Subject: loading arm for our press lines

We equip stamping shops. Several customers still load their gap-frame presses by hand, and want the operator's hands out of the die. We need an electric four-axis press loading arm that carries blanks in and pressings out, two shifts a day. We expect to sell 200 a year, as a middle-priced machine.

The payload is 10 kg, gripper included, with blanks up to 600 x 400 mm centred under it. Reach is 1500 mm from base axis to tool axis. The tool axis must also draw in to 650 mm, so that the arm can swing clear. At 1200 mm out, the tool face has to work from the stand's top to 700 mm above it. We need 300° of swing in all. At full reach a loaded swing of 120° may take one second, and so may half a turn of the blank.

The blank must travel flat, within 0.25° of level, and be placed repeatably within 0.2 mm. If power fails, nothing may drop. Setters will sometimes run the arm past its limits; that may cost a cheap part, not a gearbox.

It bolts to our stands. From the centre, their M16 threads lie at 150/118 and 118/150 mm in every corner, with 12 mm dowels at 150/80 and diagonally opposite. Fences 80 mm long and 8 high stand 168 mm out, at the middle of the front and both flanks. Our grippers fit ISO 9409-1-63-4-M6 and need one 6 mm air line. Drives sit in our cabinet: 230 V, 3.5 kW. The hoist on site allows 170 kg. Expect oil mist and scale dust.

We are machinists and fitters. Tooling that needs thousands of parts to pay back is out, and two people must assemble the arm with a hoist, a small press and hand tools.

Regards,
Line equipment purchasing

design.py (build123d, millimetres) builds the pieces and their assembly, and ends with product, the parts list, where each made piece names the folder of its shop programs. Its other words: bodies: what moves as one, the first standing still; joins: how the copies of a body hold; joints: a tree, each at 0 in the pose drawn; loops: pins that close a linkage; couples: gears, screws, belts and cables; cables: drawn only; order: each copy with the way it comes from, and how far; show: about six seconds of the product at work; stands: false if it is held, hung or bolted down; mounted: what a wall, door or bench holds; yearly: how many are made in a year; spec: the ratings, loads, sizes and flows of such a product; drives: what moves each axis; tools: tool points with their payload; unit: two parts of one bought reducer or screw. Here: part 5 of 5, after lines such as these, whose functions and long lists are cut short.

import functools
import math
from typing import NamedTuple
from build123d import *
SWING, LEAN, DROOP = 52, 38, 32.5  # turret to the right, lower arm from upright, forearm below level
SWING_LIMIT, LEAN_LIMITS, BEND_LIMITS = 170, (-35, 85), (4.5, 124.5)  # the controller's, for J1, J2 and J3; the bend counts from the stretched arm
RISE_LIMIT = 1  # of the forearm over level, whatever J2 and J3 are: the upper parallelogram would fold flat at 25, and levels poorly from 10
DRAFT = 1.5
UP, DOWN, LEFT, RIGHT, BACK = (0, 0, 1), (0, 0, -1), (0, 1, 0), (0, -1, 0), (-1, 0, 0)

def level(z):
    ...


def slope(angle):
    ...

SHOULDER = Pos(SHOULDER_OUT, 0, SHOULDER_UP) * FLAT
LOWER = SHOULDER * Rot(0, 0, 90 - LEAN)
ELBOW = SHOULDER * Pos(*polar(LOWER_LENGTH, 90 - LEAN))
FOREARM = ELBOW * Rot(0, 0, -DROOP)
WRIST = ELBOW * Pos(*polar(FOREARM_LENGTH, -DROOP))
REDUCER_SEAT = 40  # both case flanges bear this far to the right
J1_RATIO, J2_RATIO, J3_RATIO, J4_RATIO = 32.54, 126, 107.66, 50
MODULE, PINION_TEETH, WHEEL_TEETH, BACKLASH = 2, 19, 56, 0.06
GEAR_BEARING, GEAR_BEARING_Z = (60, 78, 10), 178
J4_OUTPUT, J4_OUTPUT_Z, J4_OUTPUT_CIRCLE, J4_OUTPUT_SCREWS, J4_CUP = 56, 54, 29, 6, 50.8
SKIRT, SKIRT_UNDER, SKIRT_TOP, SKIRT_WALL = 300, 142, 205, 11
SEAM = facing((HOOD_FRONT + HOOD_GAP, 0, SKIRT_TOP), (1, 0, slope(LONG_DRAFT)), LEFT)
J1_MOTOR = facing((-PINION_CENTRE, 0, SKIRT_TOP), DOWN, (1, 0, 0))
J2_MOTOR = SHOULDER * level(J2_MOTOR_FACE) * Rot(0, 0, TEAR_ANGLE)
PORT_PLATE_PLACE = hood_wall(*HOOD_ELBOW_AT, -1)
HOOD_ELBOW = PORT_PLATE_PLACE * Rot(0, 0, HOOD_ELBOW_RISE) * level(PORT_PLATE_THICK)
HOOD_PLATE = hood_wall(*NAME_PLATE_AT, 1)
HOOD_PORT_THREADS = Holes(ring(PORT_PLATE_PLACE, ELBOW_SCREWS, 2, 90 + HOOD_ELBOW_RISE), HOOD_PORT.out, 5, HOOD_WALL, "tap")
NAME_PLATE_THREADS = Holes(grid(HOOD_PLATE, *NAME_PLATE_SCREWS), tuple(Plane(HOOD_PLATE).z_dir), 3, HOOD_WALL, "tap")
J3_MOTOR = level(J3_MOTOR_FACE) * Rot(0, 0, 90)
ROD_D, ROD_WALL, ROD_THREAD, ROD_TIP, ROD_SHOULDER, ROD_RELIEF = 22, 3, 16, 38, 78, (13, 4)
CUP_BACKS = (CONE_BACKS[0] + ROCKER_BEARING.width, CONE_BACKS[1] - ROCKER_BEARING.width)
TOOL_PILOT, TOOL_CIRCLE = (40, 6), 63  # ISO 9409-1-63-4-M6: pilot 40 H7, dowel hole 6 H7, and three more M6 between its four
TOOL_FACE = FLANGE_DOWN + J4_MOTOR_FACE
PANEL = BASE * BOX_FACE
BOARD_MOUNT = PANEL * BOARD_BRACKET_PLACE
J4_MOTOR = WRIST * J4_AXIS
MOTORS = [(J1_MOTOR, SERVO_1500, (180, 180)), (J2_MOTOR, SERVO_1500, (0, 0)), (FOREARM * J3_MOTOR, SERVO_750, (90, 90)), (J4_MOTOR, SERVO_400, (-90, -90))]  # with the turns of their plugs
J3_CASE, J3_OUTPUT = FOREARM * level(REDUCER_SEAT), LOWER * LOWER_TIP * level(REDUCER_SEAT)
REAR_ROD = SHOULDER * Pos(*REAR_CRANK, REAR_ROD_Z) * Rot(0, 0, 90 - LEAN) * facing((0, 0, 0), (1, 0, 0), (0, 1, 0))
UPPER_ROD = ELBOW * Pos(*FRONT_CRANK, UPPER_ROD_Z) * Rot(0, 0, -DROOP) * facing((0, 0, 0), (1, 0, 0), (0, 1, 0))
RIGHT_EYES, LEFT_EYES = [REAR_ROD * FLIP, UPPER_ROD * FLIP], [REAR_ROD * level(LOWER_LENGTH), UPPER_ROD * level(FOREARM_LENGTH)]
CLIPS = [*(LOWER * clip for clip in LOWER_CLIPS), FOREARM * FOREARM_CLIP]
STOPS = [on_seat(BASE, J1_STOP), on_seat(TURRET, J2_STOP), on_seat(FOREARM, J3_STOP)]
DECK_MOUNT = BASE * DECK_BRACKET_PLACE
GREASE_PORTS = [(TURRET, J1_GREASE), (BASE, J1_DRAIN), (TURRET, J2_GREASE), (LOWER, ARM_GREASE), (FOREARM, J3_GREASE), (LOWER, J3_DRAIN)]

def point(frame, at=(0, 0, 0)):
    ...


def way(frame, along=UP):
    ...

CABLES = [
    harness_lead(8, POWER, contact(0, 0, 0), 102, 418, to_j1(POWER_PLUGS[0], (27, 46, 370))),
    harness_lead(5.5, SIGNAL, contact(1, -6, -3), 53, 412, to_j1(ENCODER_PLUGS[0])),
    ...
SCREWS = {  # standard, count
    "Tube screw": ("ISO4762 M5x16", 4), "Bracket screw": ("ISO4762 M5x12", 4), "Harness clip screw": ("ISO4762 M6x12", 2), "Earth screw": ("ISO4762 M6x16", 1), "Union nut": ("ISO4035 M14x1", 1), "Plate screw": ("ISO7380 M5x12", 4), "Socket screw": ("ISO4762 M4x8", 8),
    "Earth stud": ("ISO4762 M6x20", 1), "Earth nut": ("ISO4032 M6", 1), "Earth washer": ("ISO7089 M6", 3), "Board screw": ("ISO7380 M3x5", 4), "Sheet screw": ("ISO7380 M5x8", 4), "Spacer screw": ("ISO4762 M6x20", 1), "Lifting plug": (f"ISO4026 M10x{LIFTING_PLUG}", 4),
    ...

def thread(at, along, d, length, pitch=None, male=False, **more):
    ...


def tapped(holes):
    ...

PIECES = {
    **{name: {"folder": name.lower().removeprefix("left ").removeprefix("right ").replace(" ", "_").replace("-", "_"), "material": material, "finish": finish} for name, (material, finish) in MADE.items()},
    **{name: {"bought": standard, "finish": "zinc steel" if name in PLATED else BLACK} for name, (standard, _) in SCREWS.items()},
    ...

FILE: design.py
for hand in ("Right", "Left"):
    PIECES[f"{hand}-hand stud"]["threads"] = [thread((0, 0, ROD_TIP), UP, ROD_THREAD, ROD_SHOULDER - ROD_TIP - ROD_RELIEF[1], male=True, hand=hand.lower())]
PIECES["Hood"]["threads"] = tapped(HOOD_PORT_THREADS) + tapped(NAME_PLATE_THREADS)


def copies(name, *numbers):
    """Those copies of a piece; without numbers, all of a screw or the only one."""
    return [f"{name}-{n}" for n in numbers or range(1, SCREWS.get(name, (0, 1))[1] + 1)]


def every(*names):
    return [copy for name in names for copy in ([name] if name[-1].isdigit() or name[0] == "@" else copies(name))]


def motor(axis, *parts):
    return every(*(f"{axis} motor {part}" for part in parts or ("stator", "rotor", "brake", "encoder")))


def motor_case(n):
    return motor(f"J{n}", "stator", "brake", "encoder") + copies("Power plug", n) + copies("Encoder plug", n)


def pin_set(n, ball):
    return [f"Pin bush-{n}", f"Rod pin-{n}", f"Pin screw-{n}", ball]


def rod_set(n, name):
    return copies(name) + [f"{hand}-hand {part}-{n}" for hand in ("Right", "Left") for part in ("stud", "jam nut", "rod end")]


COUPLERS = [*copies("Power coupler", 1, 2), *copies("Encoder coupler", 1, 2), "Air coupler-1"]
COUPLER_NUTS, COUPLER_MATES = copies("Coupler nut", 1, 2, 3, 4, 5), [*copies("Power coupler plug", 1, 2), *copies("Encoder coupler plug", 1, 2)]
BODIES = {
    "base": every("Base"),
    "turret": every("Turret", "J1 reducer case", "J1 case O-ring", "J1 case screw", "Gear bearing outer ring", "Tube seal", "Motor O-ring-1", "Motor O-ring-2", "Motor screw", "Hood", "Hood front screw", "Hood rear screw",
                    "Rating plate", "Rating plate screw", "Rear post", "Post screw", "Dowel-2", "Dowel-3", "J2 reducer case", "J2 case O-ring", "J2 case screw", "Shoulder cover", "Cover screw", "Hood conduit elbow", "Elbow screw-1", "Elbow screw-2",
                    "Stop pin-2", "Stop buffer-2", "Harness bracket", "Bracket screw-1", "Bracket screw-2", "Harness clip-2", "Clip spacer", "Spacer screw", "Coupler shelf", "Sheet screw-3", "Sheet screw-4",
                    *COUPLERS, *COUPLER_NUTS, *COUPLER_MATES, "Hood seal", "Port plate", "Lifting plug")
    + motor_case(1) + motor_case(2) + copies("Grease plug", 1, 3) + pin_set(1, "Right-hand rod end ball-1"),
    "J1 centre gear": every("J1 centre gear", "Gear bearing inner ring"),
    "J1 rotor": every("J1 motor rotor", "Motor key-1", "J1 pinion", "Pinion washer", "Pinion screw"),
    "J2 rotor": every("J2 motor rotor", "Motor key-2", "J2 input gear", "Input gear screw-1"),
    "lower arm": every("Lower arm", "J2 reducer output", "J2 output O-ring", "J2 output screw", "Dowel-4", "Dowel-5", "Grease plug-4", "Grease plug-6", "Arm cover", "Arm cover screw", "J3 reducer output", "J3 output O-ring", "J3 output screw",
                       "Rocker stub", "Stub O-ring", "Bearing spacer", "Stub washer", "Stub screw") + copies("Rocker bearing inner ring", 1, 2) + copies("Conduit clip", 1, 2) + copies("Clip screw", 1, 2),
    "forearm": every("Forearm", "Elbow grommet", "Wrist grommet", "J3 motor O-ring", "J3 motor screw", "J3 reducer case", "J3 case O-ring", "J3 case screw", "Wrist shaft", "Forearm conduit elbow", "Elbow screw-3", "Elbow screw-4", "Conduit clip-3", "Clip screw-3")
    + motor_case(3) + every("Grease plug-5", "Elbow stop pin", "Elbow buffer") + copies("Seal sleeve", 1, 2) + copies("Wrist bearing inner ring", 1, 2),
    "J3 rotor": every("J3 motor rotor", "Motor key-3", "J3 input gear", "Input gear screw-2"),
    "rocker": every("Rocker", "Rocker circlip-1", "Rocker circlip-2", "Rocker seal", "Rocker cap", "Rocker cap screw") + copies("Rocker bearing outer ring", 1, 2) + pin_set(2, "Left-hand rod end ball-1") + pin_set(3, "Right-hand rod end ball-2"),
    "wrist": every("Wrist", "Left wrist cap", "Right wrist cap", "Wrist cap screw", "Lever cap", "Lever cap screw", "J4 adapter", "J4 motor screw", "J4 motor O-ring", "J4 reducer case", "J4 case O-ring", "Wrist nose", "Nose screw", "Air union-2", "Lead clip", "Harness clip screw-2")
    + motor_case(4) + copies("Wrist circlip", 1, 2) + copies("Wrist seal", 1, 2) + copies("Wrist shim", 1, 2) + copies("Wrist bearing outer ring", 1, 2) + pin_set(4, "Left-hand rod end ball-2"),
    "J4 rotor": every("J4 motor rotor", "J4 motor key", "J4 wave generator", "Wave generator screw"),
    "flange": every("Tool flange", "J4 flexspline", "J4 output O-ring", "Flange dowel", "Flange screw"),
    "rear rod": rod_set(1, "Rear rod"),
    "upper rod": rod_set(2, "Upper rod"),
}


def hinge(name, on, moves, frame, axis, **more):
    return {"name": name, "type": "hinge", "on": on, "moves": moves, "at": tuple(point(frame)), "axis": axis, **more}


def put(side, travel, *names):
    return {"put": every(*names), "from": tuple(Vector(side).normalized()), "travel": travel}


def first(*names):
    return {"put": every(*names)}


def stretched(name):
    return {"put": every(name), "in_place": "opened"}


def group(name, *steps):
    return {"group": name, "steps": list(steps)}


def motor_group(n, key, *on_shaft):
    """A servo with its plugs, its key and what sits on its shaft."""
    frame = MOTORS[n - 1][0]
    steps = [put(way(frame, (1, 0, 0)), 20, f"Power plug-{n}", f"Encoder plug-{n}", key), *(put(way(frame), 50, name) for name in on_shaft)]
    return group(f"J{n} motor", first(*motor(f"J{n}")), *steps)


def stop_group(name, pin_copy, buffer_copy, frame):
    return group(name, first(pin_copy), put(way(frame), 100, buffer_copy))


def grease_plug_in(n):
    frame, port = GREASE_PORTS[n - 1]
    return put(way(frame, port.out), 20, f"Grease plug-{n}")


def rod_group(n, name, frame):
    ends = [put(way(frame) * side, 45, *names) for hand, side in (("Right", -1), ("Left", 1)) for names in ([f"{hand}-hand stud-{n}"], [f"{hand}-hand jam nut-{n}"], [f"{hand}-hand rod end-{n}", f"{hand}-hand rod end ball-{n}"])]
    return group(name.lower(), first(name), *ends)


OUT_OF_BOX = way(PANEL)

ORDER = [
    group("connector panel", first("Connector plate"), put(OUT_OF_BOX, 40, "Power socket", "Encoder socket", "Air union-1"), put(OUT_OF_BOX, 20, "Socket screw"), put(-OUT_OF_BOX, 30, "Union nut", "Earth terminal-1"),
          *(put(-OUT_OF_BOX, 30, name) for name in ("Earth washer-1", "Earth spring washer-1", "Earth stud")), *(put(OUT_OF_BOX, 30, name) for name in ("Earth washer-3", "Earth spring washer-3", "Earth nut")),
          put(-OUT_OF_BOX, 15, "Board bracket"), put(-OUT_OF_BOX, 15, "Sheet screw-1", "Sheet screw-2"), *(put(way(BOARD_MOUNT), 25, *names) for names in (copies("Standoff", 1, 2, 3, 4), ["Battery board"], ["Board screw"]))),
    group("cable tube", first("Cable tube"), stretched("Tube O-ring"), put(UP, 20, "Tube bush-1"), put(DOWN, 20, "Tube bush-2")),
    stop_group("J1 stop", "Stop pin-1", "Stop buffer-1", STOPS[0]), stop_group("J2 stop", "Stop pin-2", "Stop buffer-2", STOPS[1]), stop_group("elbow stop", "Elbow stop pin", "Elbow buffer", STOPS[2]),
    group("harness bracket", first("Harness bracket"), put(RIGHT, 20, "Coupler shelf", "Clip spacer"), put(RIGHT, 20, "Sheet screw-3", "Sheet screw-4", "Harness clip-2"), put(RIGHT, 30, "Spacer screw"),
          put(DOWN, 30, *COUPLERS), put(UP, 30, *COUPLER_NUTS), put(UP, 10, *COUPLER_MATES)),
    group("deck bracket", first("Deck bracket"), put(-way(DECK_MOUNT), 20, "Harness clip-1"), put(-way(DECK_MOUNT), 20, "Harness clip screw-1")),
    group("J1 reducer", first("J1 reducer case", "J1 reducer carrier", "J1 centre gear"), put(DOWN, 20, "Dowel-1"), stretched("J1 case O-ring"), put(DOWN, 10, "J1 output O-ring"), put(UP, 20, "Gear bearing inner ring", "Gear bearing outer ring")),
    group("turret", first("Turret"), put(RIGHT, 60, "@J2 stop"), put(DOWN, 80, "Tube seal"), put(DOWN, 70, "@J1 reducer"), put(DOWN, 60, "J1 case screw"), put(UP, 20, "Dowel-2", "Dowel-3"), grease_plug_in(1), grease_plug_in(3)),
    group("J2 reducer", first("J2 reducer case", "J2 reducer output", "J2 input gear"), put(RIGHT, 20, "Dowel-4"), stretched("J2 case O-ring"), put(RIGHT, 10, "J2 output O-ring")),
    group("J3 reducer", first("J3 reducer case", "J3 reducer output", "J3 input gear"), put(RIGHT, 20, "Dowel-5"), stretched("J3 case O-ring"), put(RIGHT, 10, "J3 output O-ring")),
    motor_group(1, "Motor key-1", "J1 pinion", "Pinion washer", "Pinion screw"), motor_group(2, "Motor key-2"), motor_group(3, "Motor key-3"), motor_group(4, "J4 motor key"),
    group("J4 reducer", first("J4 reducer case", "J4 flexspline", "J4 wave generator"), stretched("J4 case O-ring"), put(DOWN, 10, "J4 output O-ring")),
    group("tool flange", first("Tool flange"), put(UP, 20, "Flange dowel")),  # pressed with the tool face on the anvil, so that no force reaches the gear
    group("wrist", first("Wrist"), put(RIGHT, 20, "Pin bush-4"), put(RIGHT, 40, "Wrist circlip-1"), put(LEFT, 40, "Wrist circlip-2"), put(DOWN, 40, "J4 adapter", "Air union-2"), put(UP, 40, "J4 motor O-ring"), put(UP, 170, "@J4 motor"), put(UP, 140, "J4 motor screw"),
          put(DOWN, 50, "@J4 reducer"), put(DOWN, 50, "Wave generator screw"), put(DOWN, 50, "Wrist nose"), put(DOWN, 70, "Nose screw"), put(DOWN, 30, "@tool flange"), put(DOWN, 50, "Flange screw"),
          put(LEFT, 30, "Lever cap"), put(LEFT, 20, "Lever cap screw", "Lead clip"), put(LEFT, 20, "Harness clip screw-2")),
    group("forearm", first("Forearm"), put(RIGHT, 80, "@elbow stop"), put((1, 0, 0), 120, "@wrist"), put(RIGHT, 140, "Wrist shaft"),
          *(put(side, 40, *names) for n, side, cap in ((1, RIGHT, "Right wrist cap"), (2, LEFT, "Left wrist cap"))
            for names in ([f"Seal sleeve-{n}"], [f"Wrist seal-{n}"], [f"Wrist bearing outer ring-{n}", f"Wrist bearing inner ring-{n}"], [f"Wrist shim-{n}"], [cap], copies("Wrist cap screw", *range(4 * n - 3, 4 * n + 1)))),
          put(LEFT, 20, "Elbow grommet", "Wrist grommet"), grease_plug_in(5), put(LEFT, 60, "J3 motor O-ring"), put(LEFT, 100, "@J3 motor"), put(LEFT, 180, "J3 motor screw"),
          put(RIGHT, 140, "@J3 reducer"), put(RIGHT, 60, "J3 case screw", "Input gear screw-2")),
    group("stub", first("Rocker stub"), stretched("Stub O-ring")),
    group("rocker", first("Rocker"), put(LEFT, 30, "Pin bush-2", "Pin bush-3"), put(LEFT, 40, "Rocker circlip-1"), put(RIGHT, 40, "Rocker circlip-2"),
          put(LEFT, 40, "Rocker bearing outer ring-1", "Rocker bearing inner ring-1"), put(LEFT, 20, "Rocker seal")),
    group("post", first("Rear post"), put(RIGHT, 20, "Pin bush-1")),
    rod_group(1, "Rear rod", REAR_ROD), rod_group(2, "Upper rod", UPPER_ROD),
    group("hood", first("Hood"), put(way(HOOD_PLATE), 10, "Rating plate"), put(way(HOOD_PLATE), 15, "Rating plate screw"), put(way(SEAM), 15, "Hood seal")),
    first("Base"), put(UP, 60, "@J1 stop"), grease_plug_in(2), put(DOWN, 80, "@deck bracket"), put(DOWN, 80, "Bracket screw-3", "Bracket screw-4"),
    *(put(OUT_OF_BOX, 80, name) for name in ("Earth terminal-2", "Earth washer-2", "Earth spring washer-2", "Earth screw")),
    put(UP, 70, "@cable tube"), put(UP, 140, "Tube screw"), put(UP, 140, "@turret"), put(DOWN, 120, "J1 output screw"),
    put(UP, 20, "Motor O-ring-1"), put(UP, 80, "@J1 motor"), put(UP, 200, *copies("Motor screw", 1, 2, 3, 4)), put(LEFT, 110, "Motor O-ring-2"), put(LEFT, 180, "@J2 motor"), put(LEFT, 200, *copies("Motor screw", 5, 6, 7, 8)),
    put(RIGHT, 100, "@J2 reducer"), put(RIGHT, 60, "J2 case screw", "Input gear screw-1"), put(LEFT, 100, "Shoulder cover"), put(LEFT, 100, "Cover screw"),
    put(UP, 20, "Lifting plug"), {"put": ["@harness bracket"], "path": [(0, 0, 10), (-10, 0, 0), (0, 0, 280)]}, put(UP, 200, "Bracket screw-1", "Bracket screw-2"),
    put(UP, 30, "@post"), put(UP, 30, "Post screw"), put((-slope(DRAFT), 0, 1), 290, "@hood"), put(UP, 100, "Hood front screw", "Hood rear screw"), put(way(PORT_PLATE_PLACE, LEFT), 280, "Port plate"),
    {"put": every("Hood conduit elbow"), "path": [tuple(way(HOOD_ELBOW) * 6), (0, 0, 20), tuple(way(HOOD_ELBOW) * 100)]}, put(way(HOOD_ELBOW), 100, "Elbow screw-1", "Elbow screw-2"),
    put(RIGHT, 30, "Lower arm"), put(RIGHT, 80, "J2 output screw", "Grease plug-4"), grease_plug_in(6), put(RIGHT, 20, "Arm cover"), put(RIGHT, 20, "Arm cover screw"),
    put(LEFT, 110, "@forearm"), put(RIGHT, 60, "@stub"), put(RIGHT, 100, "J3 output screw"),
    put(RIGHT, 90, "@rocker"), put(RIGHT, 50, "Bearing spacer"), put(RIGHT, 40, "Rocker bearing outer ring-2", "Rocker bearing inner ring-2"),
    put(RIGHT, 20, "Stub washer"), put(RIGHT, 40, "Stub screw"), put(RIGHT, 20, "Rocker cap"), put(RIGHT, 20, "Rocker cap screw"),
    put(way(LOWER, LEFT), 60, "@rear rod"), put(RIGHT, 60, "Rod pin-1"), put(LEFT, 60, "Rod pin-2"), put(way(FOREARM, LEFT), 60, "@upper rod"), put(LEFT, 60, "Rod pin-3"), put(RIGHT, 60, "Rod pin-4"),
    put(RIGHT, 70, "Pin screw-1", "Pin screw-4"), put(LEFT, 70, "Pin screw-2", "Pin screw-3"),
    put(RIGHT, 20, "Forearm conduit elbow", *copies("Conduit clip", 1, 2, 3)), put(RIGHT, 60, "Elbow screw-3", "Elbow screw-4"), *(put(way(at), 60, f"Clip screw-{n}") for n, at in enumerate(CLIPS, 1)),
    put(OUT_OF_BOX, 20, "Box gasket"), put(OUT_OF_BOX, 50, "@connector panel"), put(OUT_OF_BOX, 40, "Plate screw"),
]
# Dowels (m6), the oversize rims of seals and tube bushes and the gear bearing's seat (k5) are tight as sold; they are drawn at their nominal sizes
PRESSED = [("Wrist shaft-1", "Forearm-1"), ("Dowel-1", "J1 reducer carrier-1"), ("Dowel-2", "Turret-1"), ("Dowel-3", "Turret-1"), ("Dowel-4", "J2 reducer output-1"), ("Dowel-5", "J3 reducer output-1"), ("Flange dowel-1", "Tool flange-1"),
           ("Tube seal-1", "Turret-1"), ("Rocker seal-1", "Rocker-1"), ("Gear bearing inner ring-1", "J1 centre gear-1"),
           ("Rocker bearing inner ring-1", "Rocker stub-1"), ("Stop pin-1", "Base-1"), ("Stop pin-2", "Turret-1"), ("Elbow stop pin-1", "Forearm-1"),
           ("Stop buffer-1", "Stop pin-1"), ("Stop buffer-2", "Stop pin-2"), ("Elbow buffer-1", "Elbow stop pin-1"),
           *zip(copies("Pin bush", 1, 2, 3, 4), every("Rear post", "Rocker", "Rocker", "Wrist")),
           *((f"{part}-{n}", seat) for part, seat in (("Wrist seal", "Wrist-1"), ("Wrist bearing inner ring", "Wrist shaft-1"), ("Tube bush", "Cable tube-1")) for n in (1, 2))]
BEND = 90 - LEAN + DROOP
TOOL_POINT = J4_MOTOR * level(TOOL_FACE)

product = {
    "name": "Four-axis press loading arm, 10 kg, 1500 mm",
    "yearly": 200,
    "pieces": PIECES,
    "bodies": BODIES,
    "joins": [[*pair, "press"] for pair in PRESSED] + [["Hood seal-1", "Hood-1", "glue"]]
    + [[f"{hand}-hand stud-{n}", tube, "weld"] for n, tube in enumerate(("Rear rod-1", "Upper rod-1"), 1) for hand in ("Right", "Left")],
    "joints": [
        hinge("J1", "base", "turret", level(SKIRT_UNDER), UP, range=[SWING - SWING_LIMIT, SWING + SWING_LIMIT]),
        # J2 and J3 share one limit, as on every arm with a levelling linkage: the forearm rises 1 degree over level at most.
        # The controller keeps it, and the rocker's horn backs it at the top. So each runs its whole range only with the other moved first.
        hinge("J2", "turret", "lower arm", SHOULDER * level(REDUCER_SEAT), LEFT, range=[lean - LEAN for lean in LEAN_LIMITS], after={"J3": LEAN - LEAN_LIMITS[0] - DROOP - RISE_LIMIT}),
        hinge("J3", "lower arm", "forearm", J3_CASE, LEFT, range=[bend - BEND for bend in BEND_LIMITS], after={"J2": BEND - BEND_LIMITS[0] - DROOP - RISE_LIMIT}),
        hinge("wrist pivot", "forearm", "wrist", WRIST, LEFT),
        hinge("J4", "wrist", "flange", J4_MOTOR * level(J4_OUTPUT_Z), UP, range=[-360, 360]),
        hinge("rocker pivot", "lower arm", "rocker", ELBOW * level(sum(CUP_BACKS) / 2), LEFT),
        hinge("rear rod pivot", "turret", "rear rod", REAR_ROD, LEFT),  # all four rod ends are balls, which also let a rod roll a little
        hinge("upper rod pivot", "rocker", "upper rod", UPPER_ROD, LEFT),
        hinge("J1 centre gear", "turret", "J1 centre gear", level(GEAR_BEARING_Z), UP),
        hinge("J1 rotor", "turret", "J1 rotor", J1_MOTOR, UP),
        hinge("J2 rotor", "turret", "J2 rotor", J2_MOTOR, LEFT),
        hinge("J3 rotor", "forearm", "J3 rotor", FOREARM * J3_MOTOR, LEFT),
        hinge("J4 rotor", "wrist", "J4 rotor", J4_MOTOR, UP),
    ],
    "loops": [{"between": [rod_body, carrier], "at": tuple(point(eye)), "axis": LEFT} for rod_body, carrier, eye in zip(("rear rod", "upper rod"), ("rocker", "wrist"), LEFT_EYES)],
    "couples": [
        {"follows": "J1 centre gear", "drive": "J1", "ratio": -J1_RATIO, "between": ["J1 centre gear-1", "J1 reducer carrier-1"], "unit": True},
        {"follows": "J1 rotor", "drive": "J1 centre gear", "ratio": -WHEEL_TEETH / PINION_TEETH, "between": ["J1 pinion-1", "J1 centre gear-1"]},
        {"follows": "J2 rotor", "drive": "J2", "ratio": J2_RATIO, "between": ["J2 input gear-1", "J2 reducer output-1"], "unit": True},
        {"follows": "J3 rotor", "drive": "J3", "ratio": -J3_RATIO, "between": ["J3 input gear-1", "J3 reducer output-1"], "unit": True},
        {"follows": "J4 rotor", "drive": "J4", "ratio": -J4_RATIO, "between": ["J4 wave generator-1", "J4 flexspline-1"], "unit": True},
    ],
    "drives": [{"joint": axis, "by": motor(axis, "stator", "rotor"), "rated": rated, "peak": peak, "speed": speed, "brake": True}
               for axis, rated, peak, speed in (("J1", 360, 980, 200), ("J2", 412, 1030, 165), ("J3", 205, 610, 180), ("J4", 25, 56, 360))],
    "tools": [{"on": "Tool flange-1", "at": tuple(point(TOOL_POINT)), "payload_kg": 10}],
    "cables": CABLES,
    "order": ORDER,
    "show": [
        {"move": {"J1": -35, "J2": 8, "J3": 6, "J4": 35}, "seconds": 1.2},
        {"move": {"J1": -35, "J2": -28, "J3": 22, "J4": 35}, "seconds": 0.9},
        {"move": {"J1": 60, "J2": -28, "J3": 22, "J4": -150}, "seconds": 1.2},
        {"move": {"J1": 60, "J2": 36, "J3": -58, "J4": -150}, "seconds": 1.3},
        {"move": {"J1": 60, "J2": -10, "J3": 10, "J4": -150}, "seconds": 0.9},
        {"move": {"J1": 0, "J2": 0, "J3": 0, "J4": 0}, "seconds": 1},
    ],
    "stands": False,
    "mounted": every("Base"),
    "spec": {"grams": 150000, "volts": 230, "watts": 3500, "mates": [["Tool flange-1", f"PCD {TOOL_CIRCLE}"]]},
}
